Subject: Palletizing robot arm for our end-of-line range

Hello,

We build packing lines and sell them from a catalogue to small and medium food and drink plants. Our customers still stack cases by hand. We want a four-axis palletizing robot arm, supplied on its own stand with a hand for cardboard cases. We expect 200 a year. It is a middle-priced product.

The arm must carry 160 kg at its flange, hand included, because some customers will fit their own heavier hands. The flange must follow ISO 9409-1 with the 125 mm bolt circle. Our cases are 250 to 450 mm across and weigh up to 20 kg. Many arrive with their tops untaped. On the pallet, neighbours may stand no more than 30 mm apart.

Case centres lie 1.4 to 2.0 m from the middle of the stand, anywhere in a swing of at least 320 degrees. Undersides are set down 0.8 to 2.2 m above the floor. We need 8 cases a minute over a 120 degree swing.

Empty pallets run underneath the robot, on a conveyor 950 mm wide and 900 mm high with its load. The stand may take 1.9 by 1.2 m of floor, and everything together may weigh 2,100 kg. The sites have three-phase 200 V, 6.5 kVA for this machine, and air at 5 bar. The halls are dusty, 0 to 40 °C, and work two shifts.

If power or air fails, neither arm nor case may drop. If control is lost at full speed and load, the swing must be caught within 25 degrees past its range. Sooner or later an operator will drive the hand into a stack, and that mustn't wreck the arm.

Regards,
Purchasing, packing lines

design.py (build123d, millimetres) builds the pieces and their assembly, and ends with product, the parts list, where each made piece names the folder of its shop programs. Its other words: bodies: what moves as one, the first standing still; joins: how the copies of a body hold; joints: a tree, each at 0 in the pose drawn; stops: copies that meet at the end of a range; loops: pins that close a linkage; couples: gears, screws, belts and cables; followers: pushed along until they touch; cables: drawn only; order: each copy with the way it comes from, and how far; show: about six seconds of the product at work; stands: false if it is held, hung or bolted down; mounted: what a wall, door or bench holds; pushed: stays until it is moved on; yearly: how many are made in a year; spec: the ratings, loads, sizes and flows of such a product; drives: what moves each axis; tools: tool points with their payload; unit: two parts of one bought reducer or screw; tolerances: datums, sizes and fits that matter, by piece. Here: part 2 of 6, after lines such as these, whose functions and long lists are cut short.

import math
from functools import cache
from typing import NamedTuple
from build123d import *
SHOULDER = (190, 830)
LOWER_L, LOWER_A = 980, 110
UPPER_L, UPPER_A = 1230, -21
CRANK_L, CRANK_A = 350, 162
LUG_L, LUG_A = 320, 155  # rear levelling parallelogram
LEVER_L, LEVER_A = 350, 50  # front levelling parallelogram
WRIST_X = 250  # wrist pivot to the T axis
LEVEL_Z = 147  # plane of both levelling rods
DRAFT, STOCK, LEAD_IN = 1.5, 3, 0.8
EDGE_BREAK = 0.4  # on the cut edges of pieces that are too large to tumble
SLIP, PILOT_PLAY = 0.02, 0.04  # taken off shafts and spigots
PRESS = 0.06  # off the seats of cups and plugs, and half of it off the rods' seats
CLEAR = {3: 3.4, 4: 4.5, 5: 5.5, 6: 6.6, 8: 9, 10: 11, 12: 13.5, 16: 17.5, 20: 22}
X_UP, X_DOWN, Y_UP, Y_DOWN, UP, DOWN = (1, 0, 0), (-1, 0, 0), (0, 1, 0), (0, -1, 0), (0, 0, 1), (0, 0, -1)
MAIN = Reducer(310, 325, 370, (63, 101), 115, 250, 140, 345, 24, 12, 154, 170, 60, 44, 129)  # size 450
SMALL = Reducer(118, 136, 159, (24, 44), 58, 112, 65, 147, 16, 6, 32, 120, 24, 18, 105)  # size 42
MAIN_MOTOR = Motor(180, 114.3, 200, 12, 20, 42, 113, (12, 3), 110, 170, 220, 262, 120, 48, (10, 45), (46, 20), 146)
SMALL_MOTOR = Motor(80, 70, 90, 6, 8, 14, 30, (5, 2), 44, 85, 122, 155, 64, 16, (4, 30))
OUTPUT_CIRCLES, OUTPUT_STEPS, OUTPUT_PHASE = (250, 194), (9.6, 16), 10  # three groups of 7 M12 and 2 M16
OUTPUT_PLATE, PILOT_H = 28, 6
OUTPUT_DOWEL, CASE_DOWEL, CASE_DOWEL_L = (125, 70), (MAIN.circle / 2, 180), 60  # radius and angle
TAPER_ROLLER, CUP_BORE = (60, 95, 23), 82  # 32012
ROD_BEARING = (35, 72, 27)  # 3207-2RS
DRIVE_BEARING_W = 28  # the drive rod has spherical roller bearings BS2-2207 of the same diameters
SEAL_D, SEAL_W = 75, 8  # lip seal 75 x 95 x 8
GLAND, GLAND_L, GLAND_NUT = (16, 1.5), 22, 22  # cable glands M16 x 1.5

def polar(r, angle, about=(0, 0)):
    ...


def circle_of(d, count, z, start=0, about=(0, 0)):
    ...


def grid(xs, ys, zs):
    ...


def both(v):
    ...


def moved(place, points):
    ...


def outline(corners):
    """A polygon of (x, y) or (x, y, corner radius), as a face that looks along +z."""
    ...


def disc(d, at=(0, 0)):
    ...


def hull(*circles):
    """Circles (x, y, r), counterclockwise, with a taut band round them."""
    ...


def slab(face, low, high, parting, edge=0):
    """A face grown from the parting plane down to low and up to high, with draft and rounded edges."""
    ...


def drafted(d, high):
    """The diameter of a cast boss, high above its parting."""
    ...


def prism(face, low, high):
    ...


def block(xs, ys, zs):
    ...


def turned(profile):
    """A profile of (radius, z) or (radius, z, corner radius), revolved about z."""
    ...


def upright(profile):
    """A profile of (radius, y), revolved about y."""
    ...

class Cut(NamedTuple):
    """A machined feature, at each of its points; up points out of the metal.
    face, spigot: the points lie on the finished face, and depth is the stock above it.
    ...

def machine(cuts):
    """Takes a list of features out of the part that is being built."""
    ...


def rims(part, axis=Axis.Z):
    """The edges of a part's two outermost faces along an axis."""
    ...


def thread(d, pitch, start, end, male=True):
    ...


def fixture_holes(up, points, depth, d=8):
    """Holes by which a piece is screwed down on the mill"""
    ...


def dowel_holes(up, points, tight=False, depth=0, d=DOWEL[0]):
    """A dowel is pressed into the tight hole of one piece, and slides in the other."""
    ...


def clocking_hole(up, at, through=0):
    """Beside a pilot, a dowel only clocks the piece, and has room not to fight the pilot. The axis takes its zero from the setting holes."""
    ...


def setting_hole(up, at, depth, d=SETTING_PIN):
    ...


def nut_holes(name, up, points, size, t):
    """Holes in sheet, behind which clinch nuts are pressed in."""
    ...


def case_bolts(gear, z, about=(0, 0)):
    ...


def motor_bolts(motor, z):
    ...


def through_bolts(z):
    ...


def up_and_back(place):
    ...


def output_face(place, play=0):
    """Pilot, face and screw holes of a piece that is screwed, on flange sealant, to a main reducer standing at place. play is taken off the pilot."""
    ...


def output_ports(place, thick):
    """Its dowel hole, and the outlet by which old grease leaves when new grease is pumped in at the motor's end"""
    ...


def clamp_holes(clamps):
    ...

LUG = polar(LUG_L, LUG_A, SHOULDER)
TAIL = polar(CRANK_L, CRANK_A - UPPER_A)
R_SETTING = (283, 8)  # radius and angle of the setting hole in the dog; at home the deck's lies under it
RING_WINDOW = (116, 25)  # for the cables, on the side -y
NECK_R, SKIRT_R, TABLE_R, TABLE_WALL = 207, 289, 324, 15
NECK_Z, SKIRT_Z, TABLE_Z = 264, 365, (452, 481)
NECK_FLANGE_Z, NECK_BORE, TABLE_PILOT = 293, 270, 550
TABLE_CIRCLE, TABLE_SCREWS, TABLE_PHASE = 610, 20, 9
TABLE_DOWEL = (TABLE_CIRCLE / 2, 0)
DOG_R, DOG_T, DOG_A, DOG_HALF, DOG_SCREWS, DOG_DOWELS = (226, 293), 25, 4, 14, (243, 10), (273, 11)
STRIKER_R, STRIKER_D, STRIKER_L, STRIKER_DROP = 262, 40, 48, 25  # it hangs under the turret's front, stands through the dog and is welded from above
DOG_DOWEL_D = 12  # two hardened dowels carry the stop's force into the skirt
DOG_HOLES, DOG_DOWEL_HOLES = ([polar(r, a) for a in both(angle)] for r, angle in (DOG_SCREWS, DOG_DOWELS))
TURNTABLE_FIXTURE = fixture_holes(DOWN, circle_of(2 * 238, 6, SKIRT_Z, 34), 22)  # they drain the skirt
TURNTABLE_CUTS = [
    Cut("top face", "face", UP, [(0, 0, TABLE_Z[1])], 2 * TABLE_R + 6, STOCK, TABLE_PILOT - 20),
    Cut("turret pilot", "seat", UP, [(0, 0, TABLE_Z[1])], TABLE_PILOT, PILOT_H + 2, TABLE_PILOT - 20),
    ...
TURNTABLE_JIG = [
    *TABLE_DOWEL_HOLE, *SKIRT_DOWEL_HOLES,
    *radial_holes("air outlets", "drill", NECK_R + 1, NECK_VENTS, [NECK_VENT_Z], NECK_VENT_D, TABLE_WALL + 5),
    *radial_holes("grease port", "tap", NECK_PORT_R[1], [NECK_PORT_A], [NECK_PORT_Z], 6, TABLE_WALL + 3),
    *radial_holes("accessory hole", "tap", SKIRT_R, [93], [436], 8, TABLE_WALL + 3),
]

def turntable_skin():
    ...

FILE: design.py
@cache
def turntable_core():
    neck, skirt, floor, top = NECK_R - TABLE_WALL - 2, TABLE_PILOT / 2 - STOCK, SKIRT_Z + 22, TABLE_Z[1] + STOCK
    return turned([(0, 225), (NECK_BORE / 2 - 1, 225), (NECK_BORE / 2 + 1, NECK_FLANGE_Z + STOCK), (neck, NECK_FLANGE_Z + STOCK, 3), (neck + 3, floor, 10),
                   (skirt - 2, floor, 8), (skirt, top), (skirt - 1, top + 35), (0, top + 35)])


def make_turntable():
    with BuildPart() as part:
        add(turntable_skin())
        add(turntable_core(), mode=Mode.SUBTRACT)
        machine(TURNTABLE_FIXTURE + TURNTABLE_CUTS + TURNTABLE_JIG)
    return part.part


DOG_CUTS = [
    Cut("screw holes", "drill", UP, [(*p, DOG_T) for p in DOG_HOLES], CLEAR[12], DOG_T),
    dowel_holes(UP, [(*p, DOG_T) for p in DOG_DOWEL_HOLES], False, DOG_T, DOG_DOWEL_D),
    setting_hole(UP, (*polar(R_SETTING[0], R_SETTING[1] - DOG_A), DOG_T), DOG_T),
]


def make_overtravel_dog():
    with BuildPart() as part:
        with BuildSketch():
            with BuildLine():
                crest = CenterArc((0, 0), DOG_R[1], -DOG_HALF / 2, DOG_HALF)
                Polyline(crest @ 1, polar(DOG_R[1] - 12, DOG_HALF), polar(DOG_R[0], DOG_HALF), polar(DOG_R[0], -DOG_HALF), polar(DOG_R[1] - 12, -DOG_HALF), crest @ 0)
            make_face()
            with Locations(polar(STRIKER_R, -DOG_A)):
                Circle(STRIKER_D / 2 + 0.1, mode=Mode.SUBTRACT)
        extrude(amount=DOG_T)
        machine(DOG_CUTS)
    return part.part


def make_striker():
    with BuildPart() as part:
        Cylinder(STRIKER_D / 2, STRIKER_L)
    return part.part


# ================================================================ turret, drawn from the side
CHEEK_Z, OUTPUT_Z, TURRET_WALL = (172, 283), 165, 16
TURRET_FLOOR, TURRET_OPENING = 510, 256  # the R motor comes out through the opening
CHEEK = [(-142, TABLE_Z[1]), (322, TABLE_Z[1]), (394, 664, 30), (396, 890), (390, 962, 50), (245, 1042, 250), (110, 1064, 100), (-22, 1064, 20), (-142, 790, 150)]
CHEEK_POCKET = [(-118, TURRET_FLOOR), (308, TURRET_FLOOR), (370, 668, 20), (370, 790), (140, 960), (140, 1042, 6), (60, 1046, 10), (60, 1006, 6), (-22, 1006, 10), (-118, 780, 100)]
FLARE = (495, 665)  # the cone that rounds the front corners: its radius at that height
FRONT_WALL = [(-CHEEK_Z[0], 680), (-CHEEK_Z[0], 566, 25), (25, 566), (70, 618), (CHEEK_Z[0], 618, 30), (CHEEK_Z[0], 680)]  # z and height of its top edge, which rounds into the cheeks
RING_D, LUG_BOSS, HOST_T = 402, 60, 25
# Under its reducer each cheek is closed to a box by an inner web, which stands on the floor and runs into the front wall. The sand comes out behind the web and by a window in front
CHEEK_WEB = [(20, TABLE_Z[1]), (20, TURRET_FLOOR), (60, TURRET_FLOOR, 30), (60, 670, 30), (10, 755), (270, 650), (372, 632), (372, TABLE_Z[1])]
CHEEK_WEB_T, CHEEK_WINDOW_R, CHEEK_WINDOW_A = 20, 32, (-54, -72)
CHEEK_WINDOW = [(*polar(RING_D / 2 + CHEEK_WINDOW_R - 0.5, angle, SHOULDER), CHEEK_WINDOW_R) for angle in CHEEK_WINDOW_A]
CASE_LAND = 22  # the length on which a cheek centres its reducer
EYE_X, EYE_Z, EYE_SEAT = 25, 226, 1056
# Both shoulder axes end on a buffer each way. The turret has three: the lower arm's forward one on a ribbed bracket, its backward one on a shelf in the right cheek,
# and the crank's on a post. The fourth, which catches the falling upper arm, is on the lower arm.
BUFFER_D, BUFFER_H = 80, 50
D_SEAT, D_SEAT_A, D_SEAT_T, D_RIB_X = (230.4, 590.8, -78), 49.4, 18, 160
O_SEAT, POST_D = (-125, 555, -128), 56
BACK_SEAT, SHELF_T, SHELF_X, SHELF_RIB = (-18, 720, 124), 24, (-130, 40), 80
PEG_AT, PEG = polar(188, -60, SHOULDER), (25, 40)  # inside the right cheek; diameter and length
PEG_THREAD_L, PEG_NICHE, PEG_NICHE_WALL = 18, 28, 10  # its hole is tapped and gauged from outside, through a niche beside the motor flange
D_SETTING, O_SETTING = (220, 120), (240, 180)  # radius and angle of the cheeks' setting holes
FAN_PLATE, FAN_PLATE_SCREWS, FAN_SCREWS = (290, 124, 3), (134, 40), 52.5  # it closes the floor's opening, so that the air must go down past the motor
FAN_WINDOW_Y, FAN_GLAND = -100, (60, 95)
POWER_BOX_X, POWER_BOX, POWER_BOX_SCREW = -240, (90, 176, 60), 55  # the swivel's motor cores end here, so that they can be drawn out
R_LEADS = ((-247, 0), (-225, MAIN_MOTOR.brake_socket[0]))  # x and z of the holes under it
JUNCTION_AT, JUNCTION, JUNCTION_SCREW = (186, 36), (66, 110, 56), 65
JUNCTION_GLANDS = {"air": (-40, 38, 10), "wrist": (-17, 38, 15), "encoders": (9, 38, 15), "R": (34, 38, 6), "D": (-40, 16, 6), "fan": (0, 16, 5), "O": (40, 16, 6)}  # across, up and size of the cable or the bunch
D_PLACE = Pos(*SHOULDER, OUTPUT_Z)
O_PLACE = Pos(*SHOULDER, -OUTPUT_Z) * Rot(0, 180, 0)
LUG_Z = (LEVEL_Z + 22, LEVEL_Z + 22 + HOST_T)
CASE_SEAT_Z = OUTPUT_Z + MAIN.flange[0]


def reducer_seat(way):
    up, z = (0, 0, way), way * CASE_SEAT_Z
    return [
        Cut("face for the case flange", "face", up, [(*SHOULDER, z)], MAIN.flange_d + 5, STOCK, MAIN.case_d - 10),
        Cut("reducer pilot", "seat", up, [(*SHOULDER, z)], MAIN.case_d + PILOT_PLAY, CASE_LAND + 1, MAIN.case_d - 8),
        Cut("case screws", "tap", up, case_bolts(MAIN, z, SHOULDER), 12, 24),
    ]


FLOOR_UNDER, PILOT_RIM = 490, 250
ACCESSORY = [(186, 576), (50, 545), (-90, 545), (-70, 640), (-85, 770), (20, 985)]  # all but the first hold the casting on the mill
FLOOR_FIXTURE = fixture_holes(Y_UP, [(x, TURRET_FLOOR, z) for x, half in ((-190, 135), (45, 150), (190, 135)) for z in both(half)], TURRET_FLOOR - FLOOR_UNDER)
CHEEK_FIXTURE = [Cut("accessory holes", "tap", (0, 0, way), [(*p, way * CHEEK_Z[1]) for p in ACCESSORY], 8, TURRET_WALL, broken=True) for way in (1, -1)]
TURRET_CUTS = [
    Cut("end of the pilot", "face", Y_DOWN, [(0, TABLE_Z[1] - PILOT_H, 0)], TABLE_PILOT + 12, STOCK, 2 * PILOT_RIM - 4),
    Cut("underside and pilot", "spigot", Y_DOWN, [(0, TABLE_Z[1], 0)], 2 * TABLE_R + 30, PILOT_H, TABLE_PILOT),
    Cut("turntable screws", "tap", Y_DOWN, [(x, TABLE_Z[1], y) for x, y, _ in circle_of(TABLE_CIRCLE, TABLE_SCREWS, 0, TABLE_PHASE)], 12, 19),
    *reducer_seat(1),
    Cut("nut face of the lug", "face", UP, [(*LUG, LUG_Z[1])], LUG_BOSS, STOCK),
    Cut("edge of the lug's boss", "edge", UP, [(*LUG, LUG_Z[1])], drafted(LUG_BOSS - 6, LUG_Z[1] - CHEEK_Z[0]), EDGE_BREAK, 170),
    Cut("lug bore", "seat", UP, [(*LUG, LUG_Z[1])], ROD_BEARING[0], HOST_T + STOCK + 1),
    Cut("inner face of the lug", "back", UP, [(*LUG, LUG_Z[0])], LUG_BOSS - 8, STOCK, ROD_BEARING[0]),
    Cut("spot face of the peg's hole", "face", UP, [(*PEG_AT, CASE_SEAT_Z)], PEG_NICHE - 6, STOCK),
    *reducer_seat(-1),
    Cut("seats of the lifting eyes", "face", Y_UP, grid([EYE_X], [EYE_SEAT], both(EYE_Z)), 46, 6),
    Cut("lifting eyes", "tap", Y_UP, grid([EYE_X], [EYE_SEAT], both(EYE_Z)), 20, 33),
]
TURRET_JIG = [
    Cut("buffers", "tap", (*polar(1, D_SEAT_A), 0), [D_SEAT], 12, 22),
    Cut("buffers", "tap", Y_UP, [O_SEAT, BACK_SEAT], 12, 22),
    *(Cut("vents of the case screws", "drill", (0, 0, way), case_bolts(MAIN, way * (CASE_SEAT_Z - 24), SHOULDER), 6, CASE_SEAT_Z - 24 - CHEEK_Z[0]) for way in (1, -1)),
    *(clocking_hole(up_and_back(place)[0], *moved(place, [(*polar(*CASE_DOWEL), MAIN.flange[0])])) for place in (D_PLACE, O_PLACE)),
    clocking_hole(Y_DOWN, (TABLE_DOWEL[0], TABLE_Z[1], 0)),
    setting_hole(UP, (*polar(*D_SETTING, SHOULDER), CHEEK_Z[1]), TURRET_WALL),
    setting_hole(DOWN, (*polar(*O_SETTING, SHOULDER), -CHEEK_Z[1]), TURRET_WALL),
    Cut("way to the peg's thread", "blind", UP, [(*PEG_AT, CASE_SEAT_Z)], 12, CASE_SEAT_Z - CHEEK_Z[0] - PEG_THREAD_L),
    Cut("peg", "tap", UP, [(*PEG_AT, CHEEK_Z[0] + PEG_THREAD_L)], 8, PEG_THREAD_L),
    Cut("power box screws", "tap", Y_UP, grid([POWER_BOX_X + x for x in both(POWER_BOX_SCREW)], [TURRET_FLOOR], [0]), 5, 12),
    *(Cut("R motor leads", "drill", Y_UP, [(x, TURRET_FLOOR, z)], d, TURRET_FLOOR - TABLE_Z[1] + PILOT_H + 1) for (x, z), d in zip(R_LEADS, (25, 12))),
    Cut("fan plate screws", "tap", Y_UP, grid(both(FAN_PLATE_SCREWS[0]), [TURRET_FLOOR], both(FAN_PLATE_SCREWS[1])), 5, 12),
    Cut("junction box screws", "tap", Y_UP, grid([JUNCTION_AT[0]], [TURRET_FLOOR], [JUNCTION_AT[1] + z for z in both(JUNCTION_SCREW)]), 5, 12),
    Cut("side accessory hole", "tap", DOWN, [(234, 562, -CHEEK_Z[1])], 8, TURRET_WALL, broken=True),
]


def lug_boss():
    return prism(disc(LUG_BOSS - 12, LUG), LUG_Z[0] - STOCK, CHEEK_Z[0] + 1)


def stop_posts():
    (x, y, z), half = D_SEAT, BUFFER_D / 2
    low, high = (polar(half, D_SEAT_A + angle, (x, y)) for angle in (-90, 90))
    under = polar(-D_SEAT_T, D_SEAT_A, high)
    knee = polar((low[0] - D_SEAT_T - under[0]) / math.sin(math.radians(D_SEAT_A)), D_SEAT_A - 90, under)
    return [
        prism(outline([(low[0], TURRET_FLOOR), low, high, under, knee, (knee[0], TURRET_FLOOR)]), z - half, z + half),
        prism(outline([(low[0], TURRET_FLOOR), low, high, under, (D_RIB_X, TURRET_FLOOR)]), z - D_SEAT_T / 2, z + D_SEAT_T / 2),
        Pos(O_SEAT[0], 0, O_SEAT[2]) * upright([(0, TURRET_FLOOR), (POST_D / 2 + 2, TURRET_FLOOR), (POST_D / 2, O_SEAT[1]), (0, O_SEAT[1])]),
    ]


def back_shelf():
    (x, top, z), half, wall = BACK_SEAT, BUFFER_D / 2, CHEEK_Z[1] - TURRET_WALL
    under = top - SHELF_T
    with BuildPart() as part:
        with BuildSketch(Plane.XZ.offset(-top)):
            add(outline([(x - half, z - half, half - 2), (x + half, z - half, half - 2), (x + half, CHEEK_Z[0]), (SHELF_X[1], CHEEK_Z[0]), (SHELF_X[1], wall), (SHELF_X[0], wall), (SHELF_X[0], CHEEK_Z[0]), (x - half, CHEEK_Z[0])]))
        extrude(amount=SHELF_T, dir=Y_DOWN)
        with BuildSketch(Plane.YZ.offset(x)):
            add(outline([(under, z - half + 5), (under, wall), (under - SHELF_RIB, wall), (under - SHELF_RIB, CHEEK_Z[0])]))
        extrude(amount=D_SEAT_T / 2, both=True)
    return part.part


@cache
def turret_skin():
    low = TABLE_Z[1] - PILOT_H - STOCK
    with BuildPart() as part:
        add(slab(outline([(x, low - 30) if y == TABLE_Z[1] and x < 0 else (x - 15, low - 30) if y == TABLE_Z[1] else (x, y, *r) for x, y, *r in CHEEK]), -CHEEK_Z[1], CHEEK_Z[1], 0, 12))
        add(upright([(0, TURRET_FLOOR - 12), (TABLE_R - 2, TURRET_FLOOR - 12), FLARE, (FLARE[0] + 80, 1100), (0, 1100)]), mode=Mode.INTERSECT)
        add(upright([(0, low), (TABLE_PILOT / 2 + 3, low), (TABLE_PILOT / 2 + 4, TABLE_Z[1] - STOCK), (TABLE_R, TABLE_Z[1] - STOCK), (TABLE_R, TURRET_FLOOR, 4), (0, TURRET_FLOOR)]))
        add(slab(hull((*LUG, 52), (LUG[0] + 70, LUG[1] - 110, 60), (LUG[0] + 130, LUG[1] + 20, 60)), CHEEK_Z[0], LUG_Z[1] - 2, CHEEK_Z[0]))
        add(slab(disc(LUG_BOSS - 6, LUG), CHEEK_Z[0], LUG_Z[1] + STOCK, CHEEK_Z[0]))
        add([lug_boss(), *stop_posts()])
        add(upright([(0, 400), (TABLE_R + 40, 400), (TABLE_R + 40, TABLE_Z[1] - STOCK), (TABLE_PILOT / 2 + 4, TABLE_Z[1] - STOCK), (TABLE_PILOT / 2 + 3, low), (PILOT_RIM, low),
                     (PILOT_RIM - 6, FLOOR_UNDER, 5), (0, FLOOR_UNDER)]), mode=Mode.SUBTRACT)
    return part.part


@cache
def turret_core():
    with BuildPart() as pockets:
        add(prism(outline(CHEEK_POCKET), -CHEEK_Z[1] + TURRET_WALL, CHEEK_Z[1] - TURRET_WALL))
        add(upright([(0, TURRET_FLOOR), (TABLE_R - 14, TURRET_FLOOR), (FLARE[0] - 24, FLARE[1]), (FLARE[0], 1100), (0, 1100)]), mode=Mode.INTERSECT)
        add(prism(disc(RING_D, SHOULDER), *both(CHEEK_Z[1])), mode=Mode.SUBTRACT)
        add(prism(disc(PEG_NICHE + 2 * PEG_NICHE_WALL, PEG_AT), CASE_SEAT_Z - PEG_NICHE_WALL, CHEEK_Z[1]), mode=Mode.SUBTRACT)
        with BuildSketch(Plane.XY.offset(CHEEK_Z[0]), Plane.XY.offset(-CHEEK_Z[0] - CHEEK_WEB_T)):
            add(outline(CHEEK_WEB))
            add(hull(*CHEEK_WINDOW), mode=Mode.SUBTRACT)
        extrude(amount=CHEEK_WEB_T, dir=UP, mode=Mode.SUBTRACT)
    with BuildPart() as part:
        add(slab(outline([(-360, TURRET_FLOOR - 5), (440, TURRET_FLOOR - 5), (440, 1110), (-360, 1110)]), -CHEEK_Z[0], CHEEK_Z[0], 0))
        add(block((-400, 500), (400, TURRET_FLOOR), both(CHEEK_Z[1])), mode=Mode.SUBTRACT)
        with BuildPart(mode=Mode.SUBTRACT):
            extrude(Plane.ZY.offset(-450) * outline([(-CHEEK_Z[1], 400), *FRONT_WALL, (CHEEK_Z[1], 400)]), 160)
            add(pockets.part, mode=Mode.SUBTRACT)
        add(pockets.part)
        add(back_shelf(), mode=Mode.SUBTRACT)
        add(upright([(0, 430), (TURRET_OPENING / 2, 430), (TURRET_OPENING / 2, TURRET_FLOOR + 5), (0, TURRET_FLOOR + 5)]))
        seat, recess, step = MAIN.case_d / 2 - STOCK, MAIN.flange_d / 2 + 5, CASE_SEAT_Z + STOCK
        with Locations(Pos(*SHOULDER), Pos(*SHOULDER) * Rot(180, 0, 0)):
            land = step - STOCK - CASE_LAND
            add(turned([(0, 0), (seat + 4.5, 0), (seat + 4.5, land, 2), (seat, land), (seat, step), (recess, step, 2), (recess, CHEEK_Z[1]), (recess - 1, CHEEK_Z[1] + 40), (0, CHEEK_Z[1] + 40)]))
        add(slab(disc(PEG_NICHE + 2, PEG_AT), step, CHEEK_Z[1], CHEEK_Z[1]))
        add([lug_boss(), *stop_posts()], mode=Mode.SUBTRACT)
    return part.part


def make_turret():
    with BuildPart() as part:
        add(turret_skin())
        add(turret_core(), mode=Mode.SUBTRACT)
        machine(FLOOR_FIXTURE + CHEEK_FIXTURE + TURRET_CUTS + TURRET_JIG)
    return part.part


FAN_PLATE_CUTS = [
    Cut("air opening", "drill", UP, [(0, 0, FAN_PLATE[2])], 112, FAN_PLATE[2]),
    Cut("encoder lead", "drill", UP, [(*FAN_GLAND, FAN_PLATE[2])], GLAND[0] + 0.5, FAN_PLATE[2]),
    Cut("screw holes", "drill", UP, grid(both(FAN_PLATE_SCREWS[0]), both(FAN_PLATE_SCREWS[1]), [FAN_PLATE[2]]), CLEAR[5], FAN_PLATE[2]),
    nut_holes("fan screws", UP, grid(both(FAN_SCREWS), both(FAN_SCREWS), [FAN_PLATE[2]]), 4, FAN_PLATE[2]),
]


def make_fan_plate():
    with BuildPart() as part:
        with BuildSketch():
            RectangleRounded(*FAN_PLATE[:2], 6)
            Circle(TURRET_OPENING / 2 + 6)
            with Locations((0, FAN_WINDOW_Y)):
                Rectangle(*RING_WINDOW, mode=Mode.SUBTRACT)
        extrude(amount=FAN_PLATE[2])
        machine(FAN_PLATE_CUTS)
    return part.part


# ================================================================ pivots
HUB_Z, HUB_D, SHOULDER_BORE = 72, 130, 85  # half the width of the upper arm's hubs
CUP_Z = HUB_Z - SEAL_W - 2 - TAPER_ROLLER[2]  # where the cups bear
CONE_Z = CUP_Z + TAPER_ROLLER[2]
EAR_Z, EAR_BOSS = 76, 76  # inner faces of the forks
SEAL_RING_W = EAR_Z - CONE_Z
EYE_D, EYE_BOTTOM, EYE_BORE, PIN_HEAD, PIN_SPACER_W = 100, -19, 64, (46, 8), 8.5
HOST_Z = ROD_BEARING[2] / 2 + PIN_SPACER_W  # from a rod's plane to the piece that carries its pin
CIRCLIP = (75, 2.5, 2.65)  # DIN 472 for a 72 bore: groove diameter, thickness, groove width
CIRCLIP_BACK, CIRCLIP_LUG = 6.4, 7.8  # how far it reaches in from the groove


def ear_bosses(x, wide):
    """The bosses inside a fork; wide lists the sides, 1 and -1, whose bores have the seal's diameter."""
    return [prism(disc(EAR_BOSS + 10 * (side in wide), (x, 0)), *sorted((side * (EAR_Z - STOCK), side * (EAR_Z + 7)))) for side in (1, -1)]


def bearing_hub(at, low, high, name):
    """Faces and cup seats of a hub that holds two tapered roller bearings and their seals."""
    deep = HUB_Z - CUP_Z
    return [
        Cut(f"{name} face", "face", UP, [(*at, high)], HUB_D + 6, STOCK, 60),
        Cut(f"{name} cup seat", "seat", UP, [(*at, high)], TAPER_ROLLER[1] - PRESS, deep, 68),
        Cut(f"{name} shoulder", "bore", UP, [(*at, high - deep)], SHOULDER_BORE, (high - low) / 2 - deep + 1, 68),
        Cut(f"{name} face", "face", DOWN, [(*at, low)], HUB_D + 6, STOCK, 60),
        Cut(f"{name} cup seat", "seat", DOWN, [(*at, low)], TAPER_ROLLER[1] - PRESS, deep, 68),
        Cut(f"{name} shoulder", "bore", DOWN, [(*at, low + deep)], SHOULDER_BORE, (high - low) / 2 - deep + 1, 68),
    ]


def hub_port(mouth, d=4.5):
    """A grease nipple under a hub feeds the room between its bearings."""
    return [Cut("grease port", "tap", Y_DOWN, [mouth], 6, 8), Cut("grease way", "drill", Y_DOWN, [mouth], d, 1 - mouth[1] - SHOULDER_BORE / 2)]


# ================================================================ lower arm; its front is -y
LOWER_Z, LOWER_PARTING, LOWER_WALL, FORK_Z = (-100, 110), 5, 12, 117
LOWER_ROOT = 10
LOWER_SIDE = [(LOWER_ROOT - 20, -172), (300, -178, 900), (740, -158), (800, 106), (300, 114, 400), (140, 152, 200), (LOWER_ROOT - 20, 163)]
LOWER_ROOM = [(-40, -158), (300, -165, 900), (800, -141), (800, 93), (298, 101, 400), (137, 139, 200), (-40, 151)]
FORK_SIDE = [(612, -169, 18), (945, -146, 110), (1058, -50, 70), (1058, 48, 50), (960, 90, 100), (775, 114, 18)]
FORK_ROOM = [(660, -148), (938, -130, 95), (1042, -43, 55), (1042, 38, 35), (955, 74, 85), (790, 95)]
# When the elbow opens to 145 degrees, the upper arm's tail meets a second rubber buffer, on a slanted pad across the slot's rear edge
TAIL_SEAT, TAIL_SEAT_A, TAIL_PAD = (651, 98), 55, [(570, 102), (655, 68, 15), (695, 92, 40), (760, 98)]
FORK_SLOT = [(845, -220), (1120, -220), (1120, 180), polar(140, TAIL_SEAT_A + 90, TAIL_SEAT), polar(60, TAIL_SEAT_A - 90, TAIL_SEAT), (845, -60)]
FORK_SLOT_R = 14  # in its rear corners
ROD_NOTCH_X, ROD_NOTCH_W, ROD_NOTCH_Y = 210, 52, (80, 190)  # at full reach the drive rod dips into the rear wall
NOTCH_RIB = [(160, 138), (215, 92, 20), (260, 92, 20), (310, 104)]  # across the wall behind the notch; it carries the crank buffer's pad
PEG_RELIEF_A, PEG_ROOM = (-75, -63), 5  # the root passes the turret's peg while the forward buffer gives
ROOT_SIDE = [(LOWER_ROOT - 10, -168), (330, -170), (330, 106), (140, 148, 200), (LOWER_ROOT - 10, 159)]
ROOT_FLARE, ROOT_ROOM_D = (150, 330), 290
STOP_LUG, STOP_LUG_Z = [(LOWER_ROOT - 8, -160), (LOWER_ROOT - 8, -176), (57, -248, 10), (190, -174), (190, -160)], (-96, -60)
BACK_LUG, BACK_LUG_Z = [(14, 138), (120, 138), (120, 153), (84, 242, 8), (62, 254, 6)], (96, 152)  # it meets the turret's buffer 3 degrees behind the range
# When the elbow closes to 33 degrees, the crank's boss meets a buffer that is let into the arm's rear edge, on a thick pad
CRANK_SEAT, SEAT_NOTCH, SEAT_NOTCH_Z, SEAT_PAD = (288, 104, -58), 104, -12, 20
CONDUIT_HOLE, CONDUIT_HOLE_D, CONDUIT_SCREWS = (476, -28), 100, (156, 60)
SETTING_BOSS, SETTING_BOSS_Z = polar(D_SETTING[0], D_SETTING[1] - LOWER_A), 160
LOWER_CLAMPS = [(590, -38, LOWER_Z[0], 8), (805, 4, -FORK_Z, 18)]
ELBOW_BUFFER, ELBOW_BUFFER_SCREW = (FORK_SLOT[0][0], -134), 15  # the screws lie between the tail's prongs
ELBOW_NUT_Z, ELBOW_WASHER = FORK_Z + 3, (104, 3)
ARM_ON_REDUCER = Pos(0, 0, OUTPUT_Z)
LOWER_CUTS = [
    *output_face(ARM_ON_REDUCER)[:-1],
    Cut("right ear face", "face", UP, [(LOWER_L, 0, ELBOW_NUT_Z)], HUB_D + 14, STOCK, 40),
    Cut("right ear bore", "seat", UP, [(LOWER_L, 0, ELBOW_NUT_Z)], SEAL_D, ELBOW_NUT_Z - EAR_Z + STOCK + 1, 44),
    Cut("inner face of the right ear", "back", UP, [(LOWER_L, 0, EAR_Z)], EAR_BOSS + 14, STOCK, SEAL_D),
    output_face(ARM_ON_REDUCER)[-1],
    Cut("left ear face", "face", DOWN, [(LOWER_L, 0, -ELBOW_NUT_Z)], HUB_D + 14, STOCK, 40),
    Cut("left ear bore", "seat", DOWN, [(LOWER_L, 0, -ELBOW_NUT_Z)], TAPER_ROLLER[0], ELBOW_NUT_Z - EAR_Z + STOCK + 1, 44),
    Cut("inner face of the left ear", "back", DOWN, [(LOWER_L, 0, -EAR_Z)], EAR_BOSS + 4, STOCK, TAPER_ROLLER[0]),
    *(Cut("edge of the ear's boss", "edge", up, [(LOWER_L, 0, z)], drafted(HUB_D + 12, z - LOWER_PARTING), EDGE_BREAK) for up, z in zip((DOWN, UP), both(ELBOW_NUT_Z))),
]
LOWER_FIXTURE = [
    Cut("clamp screws", "tap", DOWN, clamp_holes(LOWER_CLAMPS[:1]), 6, LOWER_WALL),
    *fixture_holes(UP, [(x, y, LOWER_Z[1]) for x, y, _ in clamp_holes(LOWER_CLAMPS[:1])], LOWER_WALL, 6),
    *fixture_holes(UP, [(CONDUIT_HOLE[0] - 30, CONDUIT_HOLE[1], LOWER_Z[1]), (CONDUIT_HOLE[0] + 30, CONDUIT_HOLE[1], LOWER_Z[1])], LOWER_WALL),
    *fixture_holes(UP, [(60, -215, STOP_LUG_Z[1])], STOP_LUG_Z[1] - STOP_LUG_Z[0]),
]
LOWER_JIG = [
    Cut("clamp screws", "tap", DOWN, clamp_holes(LOWER_CLAMPS[1:]), 6, LOWER_WALL),
    Cut("holes for a cover", "tap", DOWN, circle_of(CONDUIT_SCREWS[0], 2, LOWER_Z[0], CONDUIT_SCREWS[1], CONDUIT_HOLE), 6, LOWER_WALL, broken=True),
    *(Cut("buffer screws", "tap", up, grid([x], [y], both(ELBOW_BUFFER_SCREW)), 6, 14) for (x, y), up in ((ELBOW_BUFFER, X_UP), (TAIL_SEAT, (*polar(1, TAIL_SEAT_A), 0)))),
    Cut("crank buffer", "tap", (0, *polar(1, -DRAFT)), [CRANK_SEAT], 12, SEAT_PAD),
    *output_ports(ARM_ON_REDUCER, OUTPUT_PLATE - STOCK),
    setting_hole(UP, (*SETTING_BOSS, SETTING_BOSS_Z), 16),
]

@cache
def lower_arm_skin():
    plate = OUTPUT_Z - OUTPUT_PLATE - STOCK
    with BuildPart() as root:
        add(slab(outline(ROOT_SIDE), LOWER_PARTING, OUTPUT_Z - 3, LOWER_PARTING, 10))
        split(bisect_by=Plane((ROOT_FLARE[0], 0, OUTPUT_Z - 3), z_dir=(OUTPUT_Z - LOWER_Z[1], 0, ROOT_FLARE[1] - ROOT_FLARE[0])), keep=Keep.BOTTOM)
    with BuildPart() as part:
        add(slab(outline(LOWER_SIDE), *LOWER_Z, LOWER_PARTING, 16))
        add(slab(outline(FORK_SIDE), *both(FORK_Z), LOWER_PARTING, 12))
        add(slab(disc(HUB_D + 12, (LOWER_L, 0)), *both(ELBOW_NUT_Z + STOCK), LOWER_PARTING))
        add(root.part)
        add(slab(disc(32, SETTING_BOSS), LOWER_Z[1], SETTING_BOSS_Z, LOWER_Z[1]))
        add(slab(disc(MAIN.output_d + 2), plate, OUTPUT_Z + STOCK, plate))
        add(slab(disc(MAIN.pilot_d + 8), OUTPUT_Z, OUTPUT_Z + PILOT_H + STOCK, OUTPUT_Z))
        add(slab(outline(STOP_LUG), STOP_LUG_Z[0], LOWER_PARTING, LOWER_PARTING))
        add(slab(outline(BACK_LUG), LOWER_PARTING, BACK_LUG_Z[1], LOWER_PARTING))
        (x, y, z), mouth = CRANK_SEAT, LOWER_Z[0] - 5
        floor = y - (z - mouth) * math.tan(math.radians(DRAFT))
        add(slab(outline([(x - SEAT_NOTCH / 2, floor, 8), (x + SEAT_NOTCH / 2, floor, 8), (x + SEAT_NOTCH / 2, 160), (x - SEAT_NOTCH / 2, 160)]), mouth, SEAT_NOTCH_Z, mouth), mode=Mode.SUBTRACT)
        track = hull(*((*polar(math.dist(PEG_AT, SHOULDER), angle), PEG[0] / 2 + PEG_ROOM) for angle in PEG_RELIEF_A))
        add(slab(track, CHEEK_Z[0] - PEG[1] - PEG_ROOM, CHEEK_Z[0], CHEEK_Z[0]), mode=Mode.SUBTRACT)
    return part.part


@cache
def lower_arm_core():
    plate, ear = OUTPUT_Z - OUTPUT_PLATE - STOCK, EAR_Z + 4
    with BuildPart() as ears:
        add(prism(outline(FORK_ROOM), *both(FORK_Z - LOWER_WALL)))
        add(prism(disc(120, (LOWER_L, 0)), *both(FORK_Z)), mode=Mode.SUBTRACT)
        add(block((600, FORK_SLOT[0][0] + 15), (-200, 200), both(FORK_Z)), mode=Mode.SUBTRACT)
    with BuildPart() as slot:
        add(prism(outline(FORK_SLOT), -ear, ear))
        fillet(rims(slot.part).sort_by_distance((*TAIL_SEAT, 0))[:2], FORK_SLOT_R)
    with BuildPart() as part:
        add(slab(outline(LOWER_ROOM), LOWER_Z[0] + LOWER_WALL, LOWER_Z[1] - LOWER_WALL, LOWER_PARTING, 8))
        add([prism(outline(side), *LOWER_Z) for side in (TAIL_PAD, NOTCH_RIB)], mode=Mode.SUBTRACT)
        add(slot.part)
        with BuildSketch(Plane.XZ.offset(-ROD_NOTCH_Y[0])):
            SlotOverall(2 * ROD_NOTCH_X, ROD_NOTCH_W)
            split(bisect_by=Plane.YZ)
        extrude(amount=ROD_NOTCH_Y[1] - ROD_NOTCH_Y[0], dir=Y_UP)
        add(ears.part)
        add(ear_bosses(LOWER_L, [1]), mode=Mode.SUBTRACT)
        add(slab(disc(54, (LOWER_L, 0)), -FORK_Z - 35, FORK_Z + 35, LOWER_PARTING))
        add(slab(outline([(-200, -200), (LOWER_ROOT, -200), (LOWER_ROOT, 200), (-200, 200)]), LOWER_Z[0] - 30, plate, LOWER_PARTING))
        add(slab(disc(ROOT_ROOM_D), LOWER_Z[0] - 30, plate, LOWER_PARTING))
        add(slab(disc(OUTPUT_CIRCLES[1] - 30), plate, plate + 2 * STOCK, plate))
        add(slab(disc(CONDUIT_HOLE_D + 4, CONDUIT_HOLE), LOWER_Z[0] - 35, LOWER_PARTING, LOWER_PARTING))
        add(slab(outline([(LOWER_ROOT - 20, -290), (230, -290), (230, -175), (LOWER_ROOT - 20, -170)]), STOP_LUG_Z[1], LOWER_PARTING + 10, LOWER_PARTING))
        add(slab(outline([(LOWER_ROOT - 20, 164), (135, 153), (135, 290), (LOWER_ROOT - 20, 290)]), LOWER_PARTING - 10, BACK_LUG_Z[0], LOWER_PARTING))
        (x, y, _), half = CRANK_SEAT, SEAT_NOTCH / 2 + LOWER_WALL
        add(prism(outline([(x - half, y - SEAT_PAD, 15), (x + half, y - SEAT_PAD, 15), (x + half, 150), (x - half, 150)]), LOWER_Z[0], SEAT_NOTCH_Z + LOWER_WALL), mode=Mode.SUBTRACT)
    return part.part


def make_lower_arm():
    with BuildPart() as part:
        add(lower_arm_skin())
        add(lower_arm_core(), mode=Mode.SUBTRACT)
        machine(LOWER_FIXTURE + LOWER_CUTS + LOWER_JIG)
    return part.part


# ================================================================ drive crank
CRANK_TIP_R, CRANK_BOSS_D, CRANK_ARM_Z, CRANK_PARTING, CRANK_NUT_Z = 72, 108, -114, -150, -HUB_Z
CRANK_ON_REDUCER = Pos(0, 0, -OUTPUT_Z) * Rot(0, 180, 0)
CRANK_FIXTURE = fixture_holes(UP, [(x, y, CRANK_ARM_Z) for x, half in ((185, 85), (265, 60)) for y in both(half)], CRANK_ARM_Z + OUTPUT_Z - 3)
CRANK_CUTS = [
    *output_face(CRANK_ON_REDUCER)[:2],
    Cut("reducer screws", "tap", DOWN, moved(CRANK_ON_REDUCER, through_bolts(0)), 16, OUTPUT_PLATE + STOCK),
    Cut("nut face", "face", DOWN, [(CRANK_L, 0, CRANK_NUT_Z)], 58, STOCK),
    Cut("pin boss", "face", UP, [(CRANK_L, 0, -HOST_Z)], CRANK_BOSS_D, STOCK),
    Cut("pin bore", "seat", UP, [(CRANK_L, 0, -HOST_Z)], ROD_BEARING[0], -CRANK_NUT_Z - HOST_Z + 1),
]
CRANK_JIG = [*output_ports(CRANK_ON_REDUCER, OUTPUT_PLATE + STOCK), setting_hole(DOWN, (O_SETTING[0], 0, 3 - OUTPUT_Z), 16)]


@cache
def crank_skin():
    plate, outer = -OUTPUT_Z + OUTPUT_PLATE + STOCK, -OUTPUT_Z + 3
    with BuildPart() as rib:
        add(slab(hull((0, 0, MAIN.output_d / 2 - 4), (CRANK_L, 0, CRANK_TIP_R - 4)), CRANK_PARTING, CRANK_ARM_Z, CRANK_PARTING, 6))
        add(turned([(0, -170), (156, -170), (160, -100), (0, -100)]), mode=Mode.SUBTRACT)
        add(block((-200, 90), both(200), (-200, 0)), mode=Mode.SUBTRACT)
    with BuildPart() as part:
        add(slab(hull((0, 0, MAIN.output_d / 2), (CRANK_L, 0, CRANK_TIP_R)), outer, plate, CRANK_PARTING))
        add(slab(disc(MAIN.output_d - 4), -OUTPUT_Z - STOCK, outer, outer))
        add(slab(disc(MAIN.pilot_d + 8), -OUTPUT_Z - PILOT_H - STOCK, -OUTPUT_Z, -OUTPUT_Z))
        add(rib.part)
        add(slab(disc(CRANK_BOSS_D, (CRANK_L, 0)), CRANK_PARTING, -HOST_Z + STOCK, CRANK_PARTING))
    return part.part


@cache
def crank_core():
    return slab(disc(74, (CRANK_L, 0)), -OUTPUT_Z - 45, CRANK_NUT_Z - STOCK, CRANK_PARTING)


def make_crank():
    with BuildPart() as part:
        add(crank_skin())
        add(crank_core(), mode=Mode.SUBTRACT)
        machine(CRANK_FIXTURE + CRANK_CUTS + CRANK_JIG)
    return part.part


# ================================================================ upper arm
UPPER_Z, UPPER_WALL, TAIL_BOSS = 68, 12, 104
UPPER_SIDE = [(1302, -88, 66), (1302, 60, 66), (1055, 166, 900), (740, 256, 1500), (110, 376, 560), (-245, 268, 240), (-418, 45, 90), (-418, -86, 64),
              (-290, -86, 120), (-150, -48, 120), (-45, -84, 100), (66, -84, 66), (126, 62, 90), (300, 90, 400), (720, 42, 1500), (1050, -36, 900)]
UPPER_ROOM = [(1166, -46, 10), (1166, 60, 45), (1232, 60, 7.5), (1232, 77, 7.5), (1051, 154, 880), (737, 244, 1490), (110, 363, 550), (-238, 257, 230), (-405, 41, 78), (-405, -73, 51), (-291, -73, 108),
              (-150, -35, 130), (-63, -58, 9), (-63, 63, 60), (63, 63, 60), (63, -14, 8), (82, -14, 8), (118, 73, 100), (300, 103, 410), (722, 54, 1510), (1053, -24, 900)]
TAIL_SLOT, TAIL_SLOT_Z = [(-470, -140), (-190, -140), (-190, 50), (-470, 50)], 25
CORE_HOLES, CORE_PLUG = [(40, 220), (490, 182), (900, 96)], (70, 10)  # in the right side
UPPER_CLAMPS = [(1010, 72, -UPPER_Z, -16), (595, 165, -UPPER_Z, -10), (170, 186, -UPPER_Z, 0)]
UPPER_CUTS = [
    *bearing_hub((0, 0), *both(HUB_Z), "elbow"),
    *bearing_hub((UPPER_L, 0), *both(HUB_Z), "wrist"),
    Cut("right tail face", "face", UP, [(*TAIL, HUB_Z)], TAIL_BOSS + 2, STOCK),
    Cut("right tail bore and inner face", "seat", UP, [(*TAIL, HUB_Z)], PIN_HEAD[0], HUB_Z + HOST_Z, 24),
    Cut("core plug seats", "seat", UP, [(*p, UPPER_Z) for p in CORE_HOLES], CORE_PLUG[0] - PRESS, CORE_PLUG[1], CORE_PLUG[0] - 12),
    Cut("left tail face", "face", DOWN, [(*TAIL, -HUB_Z)], TAIL_BOSS + 2, STOCK),
    Cut("left tail bore", "seat", DOWN, [(*TAIL, -HUB_Z)], ROD_BEARING[0], HUB_Z - HOST_Z + 1, 24),
    *(Cut("edge of the tail's boss", "edge", up, [(*TAIL, z)], drafted(TAIL_BOSS, z), EDGE_BREAK) for up, z in zip((DOWN, UP), both(HUB_Z))),
]
UPPER_FIXTURE = [Cut("clamp screws", "tap", DOWN, clamp_holes(UPPER_CLAMPS), 6, UPPER_WALL), *fixture_holes(UP, [(x, y, UPPER_Z) for x, y, _ in clamp_holes(UPPER_CLAMPS)], UPPER_WALL, 6)]
UPPER_JIG = [*hub_port((0, -84, 0)), *hub_port((UPPER_L + 6, -73, 0))]


@cache
def upper_arm_skin():
    with BuildPart() as part:
        add(slab(outline(UPPER_SIDE), *both(UPPER_Z), 0, 12))
        for at, d in (((0, 0), HUB_D), ((UPPER_L, 0), HUB_D - 12), (TAIL, TAIL_BOSS)):
            add(slab(disc(d, at), *both(HUB_Z + STOCK), 0))
    return part.part


@cache
def upper_arm_core():
    with BuildPart() as part:
        add(slab(outline(UPPER_ROOM), *both(UPPER_Z - UPPER_WALL), 0, 6))
        with Locations(Pos(*TAIL), Pos(*TAIL) * Rot(180, 0, 0)):
            add(turned([(0, TAIL_SLOT_Z), (33, TAIL_SLOT_Z), (36, UPPER_Z), (0, UPPER_Z)]), mode=Mode.SUBTRACT)
        add(slab(outline(TAIL_SLOT), *both(TAIL_SLOT_Z), 0))
        add(prism(disc(PIN_HEAD[0] - 1, TAIL), -TAIL_SLOT_Z, STOCK - HOST_Z), mode=Mode.SUBTRACT)
        for at in CORE_HOLES:
            add(slab(disc(CORE_PLUG[0] - 4, at), 0, UPPER_Z + 40, 0))
        for at, d in (((0, 0), 78), ((UPPER_L, 0), 78), (TAIL, 29)):
            add(slab(disc(d, at), *both(HUB_Z + 35), 0))
    return part.part


def make_upper_arm():
    with BuildPart() as part:
        add(upper_arm_skin())
        add(upper_arm_core(), mode=Mode.SUBTRACT)
        machine(UPPER_FIXTURE + UPPER_CUTS + UPPER_JIG)
    return part.part


# ================================================================ bell crank at the elbow
BELL_Z, BELL_R, BELL_TIP_R, BELL_BOSS = (126, 196), 120, 48, 70
BELL_PINS = [polar(LEVER_L, LEVER_A), polar(LUG_L, LUG_A)]
BELL_PARTING = sum(LUG_Z) / 2
BELL_FIXTURE = fixture_holes(UP, [(*p, LUG_Z[1] - 2) for p in (polar(250, LEVER_A), polar(220, LUG_A), (0, -98))], HOST_T - 4)
BELL_CUTS = [
    *bearing_hub((0, 0), *BELL_Z, "hub"),
    Cut("nut faces", "face", UP, [(*p, LUG_Z[1]) for p in BELL_PINS], BELL_BOSS + 6, STOCK),
    Cut("pin bores", "seat", UP, [(*p, LUG_Z[1]) for p in BELL_PINS], ROD_BEARING[0], HOST_T + STOCK + 1),
    Cut("spacer faces", "face", DOWN, [(*p, LUG_Z[0]) for p in BELL_PINS], BELL_BOSS + 6, STOCK),
    *(Cut("edge of the hub", "edge", up, [(0, 0, z)], drafted(HUB_D, z - BELL_PARTING), LEAD_IN) for up, z in zip((DOWN, UP), BELL_Z)),
    *(Cut("edges of the pin bosses", "edge", up, [(*p, z) for p in BELL_PINS], drafted(BELL_BOSS, z - BELL_PARTING), EDGE_BREAK) for up, z in zip((DOWN, UP), LUG_Z)),
]
BELL_JIG = hub_port((0, 0.3 - HUB_D / 2, sum(BELL_Z) / 2), 3)


@cache
def bell_crank_skin():
    with BuildPart() as part:
        add(slab(hull((0, 0, BELL_R), *((*p, BELL_TIP_R) for p in BELL_PINS)), LUG_Z[0] + 2, LUG_Z[1] - 2, BELL_PARTING, 4))
        add(slab(disc(HUB_D), BELL_Z[0] - STOCK, BELL_Z[1] + STOCK, BELL_PARTING))
        for at in BELL_PINS:
            add(slab(disc(BELL_BOSS, at), LUG_Z[0] - STOCK, LUG_Z[1] + STOCK, BELL_PARTING))
    return part.part


@cache
def bell_crank_core():
    return slab(disc(78), BELL_Z[0] - 35, BELL_Z[1] + 35, BELL_PARTING)


def make_bell_crank():
    with BuildPart() as part:
        add(bell_crank_skin())
        add(bell_crank_core(), mode=Mode.SUBTRACT)
        machine(BELL_FIXTURE + BELL_CUTS + BELL_JIG)
    return part.part


# ================================================================ rods
class Rod(NamedTuple):
    length: float
    depth: float
    width: float
    bow: tuple = ()  # x, y and radius of its knee
    bearing: float = ROD_BEARING[2]


DRIVE_ROD = Rod(LOWER_L, 58, 32, bearing=DRIVE_BEARING_W)
REAR_ROD = Rod(LOWER_L, 60, 28, (380, 235, 350))
FRONT_ROD = Rod(UPPER_L, 48, 28)
ROD_SHOULDER = -ROD_BEARING[2] / 2


def eye_top(rod):
    """DIN 472 wants a margin of 4.5 beyond the circlip's groove."""
    return ROD_SHOULDER + rod.bearing + 7.5


def rod_cuts(rod):
    eyes = lambda z: [(0, 0, z), (rod.length, 0, z)]
    return [
        Cut("eye faces", "face", UP, eyes(eye_top(rod)), EYE_D + 4, STOCK, 44),
        Cut("bearing seats", "seat", UP, eyes(eye_top(rod)), ROD_BEARING[1] - PRESS / 2, eye_top(rod) - ROD_SHOULDER, 52),
        Cut("shoulders", "bore", UP, eyes(ROD_SHOULDER), EYE_BORE, ROD_SHOULDER - EYE_BOTTOM + 1, 52),
        Cut("circlip grooves", "groove", UP, eyes(ROD_SHOULDER + rod.bearing + CIRCLIP[2]), CIRCLIP[0], CIRCLIP[2], ROD_BEARING[1]),
        Cut("eye faces", "face", DOWN, eyes(EYE_BOTTOM), EYE_D + 4, STOCK, 44),
        Cut("shoulders", "lead", DOWN, eyes(EYE_BOTTOM), EYE_BORE, LEAD_IN),
        *(Cut("edges of the eyes", "edge", up, eyes(z), drafted(EYE_D, z), LEAD_IN) for up, z in ((DOWN, EYE_BOTTOM), (UP, eye_top(rod)))),
    ]


def rod_fixture(rod):
    x, y, _ = rod.bow or (1, 0, 0)
    points = [(a, y * a / x) for a in (75, 150)] + [(rod.length - a, y * a / (rod.length - x)) for a in (75, 150)]
    return fixture_holes(UP, [(*p, rod.width / 2) for p in points], rod.width, 6)


@cache
def rod_skin(rod):
    half, end, neck = rod.depth / 2, EYE_D / 2 - 7, 190
    if rod.bow:
        x, y, r = rod.bow
        side = [(8, -half - 4), (x, y - half - 3, r - half), (rod.length - 6, -half - 2), (rod.length + 6, half + 2), (x, y + half + 3, r + half), (-14, half + 2)]
    else:
        side = [(0, -end), (neck, -half, 600), (rod.length - neck, -half, 600), (rod.length, -end), (rod.length, end), (rod.length - neck, half, 600), (neck, half, 600), (0, end)]
    with BuildPart() as part:
        add(slab(outline(side), *both(rod.width / 2), 0, 5))
        for x in (0, rod.length):
            add(slab(disc(EYE_D, (x, 0)), EYE_BOTTOM - STOCK, eye_top(rod) + STOCK, 0))
    return part.part


@cache
def rod_core(rod):
    with BuildPart() as part:
        for x in (0, rod.length):
            add(slab(disc(58, (x, 0)), *both(eye_top(rod) + 30), 0))
    return part.part


def cast_rod(rod):
    with BuildPart() as part:
        add(rod_skin(rod))
        add(rod_core(rod), mode=Mode.SUBTRACT)
        machine(rod_fixture(rod) + rod_cuts(rod))
    return part.part


def make_drive_rod():
    return cast_rod(DRIVE_ROD)


def make_rear_levelling_rod():
    return cast_rod(REAR_ROD)


def make_front_levelling_rod():
    return cast_rod(FRONT_ROD)


# ================================================================ wrist, drawn from the side about its pivot
WRIST_Z, WRIST_FACE_Z, WRIST_NOSE, WRIST_DECK, WRIST_SOLE = 97, 101, 342, 32, -65
WRIST_SIDE = [(-80, -80, 78), (45, -80, 60), (100, WRIST_SOLE, 60), (WRIST_NOSE, WRIST_SOLE, 8), (WRIST_NOSE, WRIST_DECK, 8), (175, WRIST_DECK, 60), (60, 80, 90), (-80, 80, 78)]
WRIST_SLOT_X, WRIST_POCKETS, WRIST_POCKET_Z, WRIST_POCKET_TOP = 150, ((162, 204), (296, 327)), (55, 85), 12
T_OUTPUT_Y = -85
T_PLACE = Pos(WRIST_X, T_OUTPUT_Y, 0) * Rot(-90, 0, 0)
CAP_D, CAP_T, CAP_CIRCLE, CAP_BOSS = 130, 10, 104, (64, 2)
# The collision clamp: ten M8 at 29 N m, 181 kN, squeeze the lever between the housing and a dowelled ring, on two bronze washers with MoS2 paste. At a friction of 0.08 to 0.12
# it slips at 2100 to 3100 N m: over the working 1500, and under the T reducer's momentary 3320. The flange is level again when the setting pin goes through lever and housing.
CLUTCH_D, CLUTCH_PILOT, CLUTCH_CIRCLE, CLUTCH_FLANGE, CLUTCH_GAP, CLUTCH_RECESS, SLIP_WASHER_T = 156, 130, 106, 12, 2, 1, 1
LEVER_RECESS = CLUTCH_RECESS + SLIP_WASHER_T
LEVEL_SETTING = (95, -52)  # in the lever
T_SETTING_D, T_SETTING_Y = 6, -48  # T is at its zero when a gauge's two pins go into the housing and the tool flange
WRIST_BRACKET_X, WRIST_BRACKET_Y, WRIST_BRACKET_SCREW = 184, 5, 12
WRIST_BOX_SCREWS, WRIST_EARTH_Y = (70, (-5, 20)), 8
HOSE_GUIDE_Y, HOSE_GUIDE_SCREW = -35, 22
WRIST_PORT = (284, -10)  # grease goes in on the left and out on the right
T_FLANGE_Y = T_OUTPUT_Y + SMALL.flange[1]
WRIST_FIXTURE = fixture_holes(Y_UP, grid((183, 317), [WRIST_DECK], both(73)), WRIST_DECK - WRIST_POCKET_TOP)
WRIST_CUTS = [
    Cut("end of the lever pilot", "face", UP, [(0, 0, WRIST_FACE_Z + PILOT_H)], CLUTCH_PILOT + 14, STOCK, 40),
    Cut("friction face and lever pilot", "spigot", UP, [(0, 0, WRIST_FACE_Z)], CLUTCH_D + 16, PILOT_H, CLUTCH_PILOT),
    Cut("right ear bore", "seat", UP, [(0, 0, WRIST_FACE_Z + PILOT_H)], SEAL_D, WRIST_FACE_Z + PILOT_H - EAR_Z + STOCK + 1, 44),
    Cut("inner face of the right ear", "back", UP, [(0, 0, EAR_Z)], EAR_BOSS + 14, STOCK, SEAL_D),
    Cut("clamp screws", "tap", UP, circle_of(CLUTCH_CIRCLE, 10, WRIST_FACE_Z + PILOT_H), 8, 18),
    Cut("drain", "tap", UP, [(*WRIST_PORT, WRIST_Z)], 8, 12),
    Cut("drain way", "drill", UP, [(*WRIST_PORT, WRIST_Z)], 4.5, 56),
    Cut("left ear face", "face", DOWN, [(0, 0, -WRIST_FACE_Z)], CAP_D + 12, STOCK, 40),
    Cut("edge of the left ear's boss", "edge", DOWN, [(0, 0, -WRIST_FACE_Z)], drafted(CAP_D + 8, WRIST_FACE_Z), EDGE_BREAK),
    Cut("left ear bore", "seat", DOWN, [(0, 0, -WRIST_FACE_Z)], SEAL_D, WRIST_FACE_Z - EAR_Z + STOCK + 1, 44),
    Cut("inner face of the left ear", "back", DOWN, [(0, 0, -EAR_Z)], EAR_BOSS + 14, STOCK, SEAL_D),
    Cut("shaft screws", "tap", DOWN, circle_of(CAP_CIRCLE, 6, -WRIST_FACE_Z, 20), 8, WRIST_FACE_Z - EAR_Z - 4),
    Cut("bracket screws", "tap", DOWN, grid([WRIST_BRACKET_X + x for x in both(WRIST_BRACKET_SCREW)], [WRIST_BRACKET_Y], [-WRIST_Z]), 6, 12),
    Cut("grease port", "tap", DOWN, [(*WRIST_PORT, -WRIST_Z)], 6, 12),
    Cut("grease way", "drill", DOWN, [(*WRIST_PORT, -WRIST_Z)], 4.5, 56),
    Cut("recess for the case flange", "bore", Y_DOWN, [(WRIST_X, WRIST_SOLE, 0)], SMALL.flange_d + 3, T_FLANGE_Y - WRIST_SOLE, 60),
    Cut("reducer pilot", "seat", Y_DOWN, [(WRIST_X, T_FLANGE_Y, 0)], SMALL.case_d + PILOT_PLAY, SMALL.spigot_end - SMALL.flange[1] + 2, 116),
    Cut("case screws", "tap", Y_DOWN, moved(T_PLACE, case_bolts(SMALL, SMALL.flange[1])), 6, 13),
    Cut("motor face", "face", Y_UP, moved(T_PLACE, [(0, 0, SMALL.motor_face)]), 126, STOCK + 1, 50),
    Cut("motor pilot", "seat", Y_UP, moved(T_PLACE, [(0, 0, SMALL.motor_face)]), SMALL_MOTOR.spigot_d + PILOT_PLAY, 22, 56),
    Cut("motor screws", "tap", Y_UP, moved(T_PLACE, motor_bolts(SMALL_MOTOR, SMALL.motor_face)), 6, 14),
    Cut("box face", "face", X_UP, [(WRIST_NOSE - 4, -16, 0)], 230, 4),
    Cut("box screws", "tap", X_UP, grid([WRIST_NOSE - 4], WRIST_BOX_SCREWS[1], both(WRIST_BOX_SCREWS[0])), 6, 12),
    Cut("hose guide screws", "tap", X_UP, grid([WRIST_NOSE - 4], [HOSE_GUIDE_Y], both(HOSE_GUIDE_SCREW)), 6, 13),
    Cut("earth screw", "tap", X_UP, [(WRIST_NOSE - 4, WRIST_EARTH_Y, 0)], 6, 12),
]
WRIST_JIG = [
    dowel_holes(UP, circle_of(CLUTCH_CIRCLE, 2, WRIST_FACE_Z + PILOT_H, 18), True),
    setting_hole(UP, *moved(Rot(0, 0, LEVER_A), [(*LEVEL_SETTING, WRIST_Z)]), WRIST_Z - EAR_Z - 4),
    setting_hole(UP, (WRIST_X, T_SETTING_Y, WRIST_Z), 10, T_SETTING_D),
]


@cache
def wrist_housing_skin():
    with BuildPart() as part:
        add(slab(outline(WRIST_SIDE), *both(WRIST_Z), 0, 4))
        add(slab(disc(CAP_D + 8), -WRIST_FACE_Z - STOCK, 0, 0))
        add(slab(disc(CLUTCH_D - 2), WRIST_Z - 6, WRIST_FACE_Z + STOCK, WRIST_Z - 6))
        add(slab(disc(CLUTCH_PILOT + 7), WRIST_FACE_Z, WRIST_FACE_Z + PILOT_H + STOCK, WRIST_FACE_Z))
        add(slab(outline([(WRIST_X - 43, 20), (WRIST_X + 43, 20), (WRIST_X + 43, WRIST_DECK + 7), (WRIST_X - 43, WRIST_DECK + 7)]), -42, 42, 0))
    return part.part


@cache
def wrist_housing_core():
    with BuildPart() as pockets:
        with BuildSketch(Plane.XZ.offset(-WRIST_POCKET_TOP)) as corners:
            for x0, x1 in WRIST_POCKETS:
                with Locations(*grid([(x0 + x1) / 2], both(sum(WRIST_POCKET_Z) / 2), [0])):
                    Rectangle(x1 - x0, WRIST_POCKET_Z[1] - WRIST_POCKET_Z[0])
            add(disc(SMALL.flange_d + 11, (WRIST_X, 0)), mode=Mode.SUBTRACT)
            fillet(corners.vertices(), 4)
        extrude(amount=WRIST_POCKET_TOP - WRIST_SOLE + 5)
        add(slab(outline([(WRIST_SLOT_X + 6, -110), (WRIST_NOSE - 10, -110), (WRIST_NOSE - 10, WRIST_SOLE + 3), (WRIST_SLOT_X + 6, WRIST_SOLE + 3)]), *both(WRIST_Z - 8), 0))
    with BuildPart() as part:
        add(slab(outline([(-120, -120), (WRIST_SLOT_X, -120), (WRIST_SLOT_X, 120), (-120, 120)]), *both(EAR_Z + 4), 0))
        add(ear_bosses(0, [1, -1]), mode=Mode.SUBTRACT)
        add(slab(disc(54), -WRIST_Z - 35, WRIST_Z + 40, 0))
        with Locations((WRIST_X, 0, 0)):
            add(upright([(0, -100), (63, -100), (63, -25), (60, 15, 6), (31, 15), (31, 70), (0, 70)]))
        add(pockets.part)
    return part.part


def make_wrist_housing():
    with BuildPart() as part:
        add(wrist_housing_skin())
        add(wrist_housing_core(), mode=Mode.SUBTRACT)
        machine(WRIST_FIXTURE + WRIST_CUTS + WRIST_JIG)
    return part.part


LEVER_TIP_R, LEVER_WINDOW, LEVER_PLAY = 46, ((140, 0, 32), (272, 0, 22)), 0.12  # in a crash it slips round its pilot
LEVER_ROUGH_BORE, LEVER_HUB_D = CLUTCH_PILOT - 4, CLUTCH_D + 8
LEVER_FIXTURE = fixture_holes(UP, [(x, y, HOST_T) for x, half in (LEVEL_SETTING, (322, 34)) for y in both(half)], HOST_T)
LEVER_CUTS = [
    Cut("friction face", "face", UP, [(0, 0, HOST_T - LEVER_RECESS)], CLUTCH_D + 14, LEVER_RECESS, CLUTCH_PILOT - 10),
    Cut("pilot bore", "seat", UP, [(0, 0, HOST_T - LEVER_RECESS)], CLUTCH_PILOT + LEVER_PLAY, HOST_T - LEVER_RECESS + 0.5, LEVER_ROUGH_BORE),
    Cut("pin bore", "seat", UP, [(LEVER_L, 0, HOST_T)], ROD_BEARING[0], HOST_T + 0.5, ROD_BEARING[0] - 4),
    Cut("friction face", "face", DOWN, [(0, 0, LEVER_RECESS)], CLUTCH_D + 14, LEVER_RECESS, CLUTCH_PILOT - 10),
    *(Cut("edge of the friction face", "edge", up, [(0, 0, z)], LEVER_HUB_D, EDGE_BREAK, 170) for up, z in ((DOWN, LEVER_RECESS), (UP, HOST_T - LEVER_RECESS))),
]
# The slip switch stands on the lever, and its plunger lies in a dimple in the clamp ring's rim: 2 degrees of slip push it in
SLIP_SWITCH, SLIP_SWITCH_X, SLIP_SCREW, SLIP_PIN, SLIP_DIMPLE = (16, 28, 10), CLUTCH_D / 2 + 3, (8, 11), (4, 4.8), (8, 0.3)
LEVER_JIG = [
    setting_hole(UP, (*LEVEL_SETTING, HOST_T), HOST_T),
    Cut("switch screws", "tap", UP, grid([SLIP_SWITCH_X + SLIP_SCREW[0]], both(SLIP_SCREW[1]), [HOST_T]), 3, 8),
]


def lever_blank():
    with BuildPart() as part:
        with BuildSketch():
            add(hull((0, 0, LEVER_HUB_D / 2), (LEVER_L, 0, LEVER_TIP_R)))
            add(hull(*LEVER_WINDOW), mode=Mode.SUBTRACT)
            Circle(LEVER_ROUGH_BORE / 2, mode=Mode.SUBTRACT)
        extrude(amount=HOST_T)
    return part.part


def make_wrist_lever():
    with BuildPart() as part:
        add(lever_blank())
        chamfer(rims(part), EDGE_BREAK)
        machine(LEVER_FIXTURE + LEVER_CUTS + LEVER_JIG)
    return part.part


# ---------------------------------------------------------------- turned pieces: profiles of (radius, z), from the axis round to the axis
def chamfered(points, at, size=LEAD_IN):
    """The profile with the corners numbered in at broken at 45 degrees."""
    out = []
    for k, p in enumerate(points):
        toward = lambda q: tuple(a + (b - a) * size / math.dist(p, q) for a, b in zip(p, q))
        out += [toward(points[k - 1]), toward(points[(k + 1) % len(points)])] if k in at else [p]
    return out


def threaded_end(nut, face, way):
    """From a shaft's seat out to its tip: lead-in, relief, thread and chamfer for a lock nut that bears at z = face."""
    d, pitch, _, thick = nut
    seat, root, tip = (d - SLIP) / 2, d / 2 - 0.8 * pitch, face + way * (thick + 3)
    return [(seat, face - way * 5.5), (seat - 0.5, face - way * 5), (root, face - way * 5), (root, face - way), (d / 2, face - way), (d / 2, tip - way * pitch), (d / 2 - pitch, tip), (0, tip)]


def nut_thread(nut, face, way):
    return thread(nut[0], nut[1], (0, 0, face + way * (nut[3] + 3)), (0, 0, face - way))


SEAT_R, LAND_R = (TAPER_ROLLER[0] - SLIP) / 2, (SEAL_D - SLIP) / 2
BELL_CONE_Z = (BELL_Z[0] + SEAL_W + 2, BELL_Z[1] - SEAL_W - 2)
SHAFT_NUT_Z, BELL_NUT_Z = -ELBOW_NUT_Z - ELBOW_WASHER[1], BELL_CONE_Z[1] + SEAL_RING_W
WRIST_NUT_Z = WRIST_FACE_Z + PILOT_H + 1  # the nut bears on a sleeve that floats in the ear, and so clamps the cones without bending the fork
BELL_CUP_Z = (BELL_CONE_Z[1] - BELL_CONE_Z[0]) / 2 - TAPER_ROLLER[2]
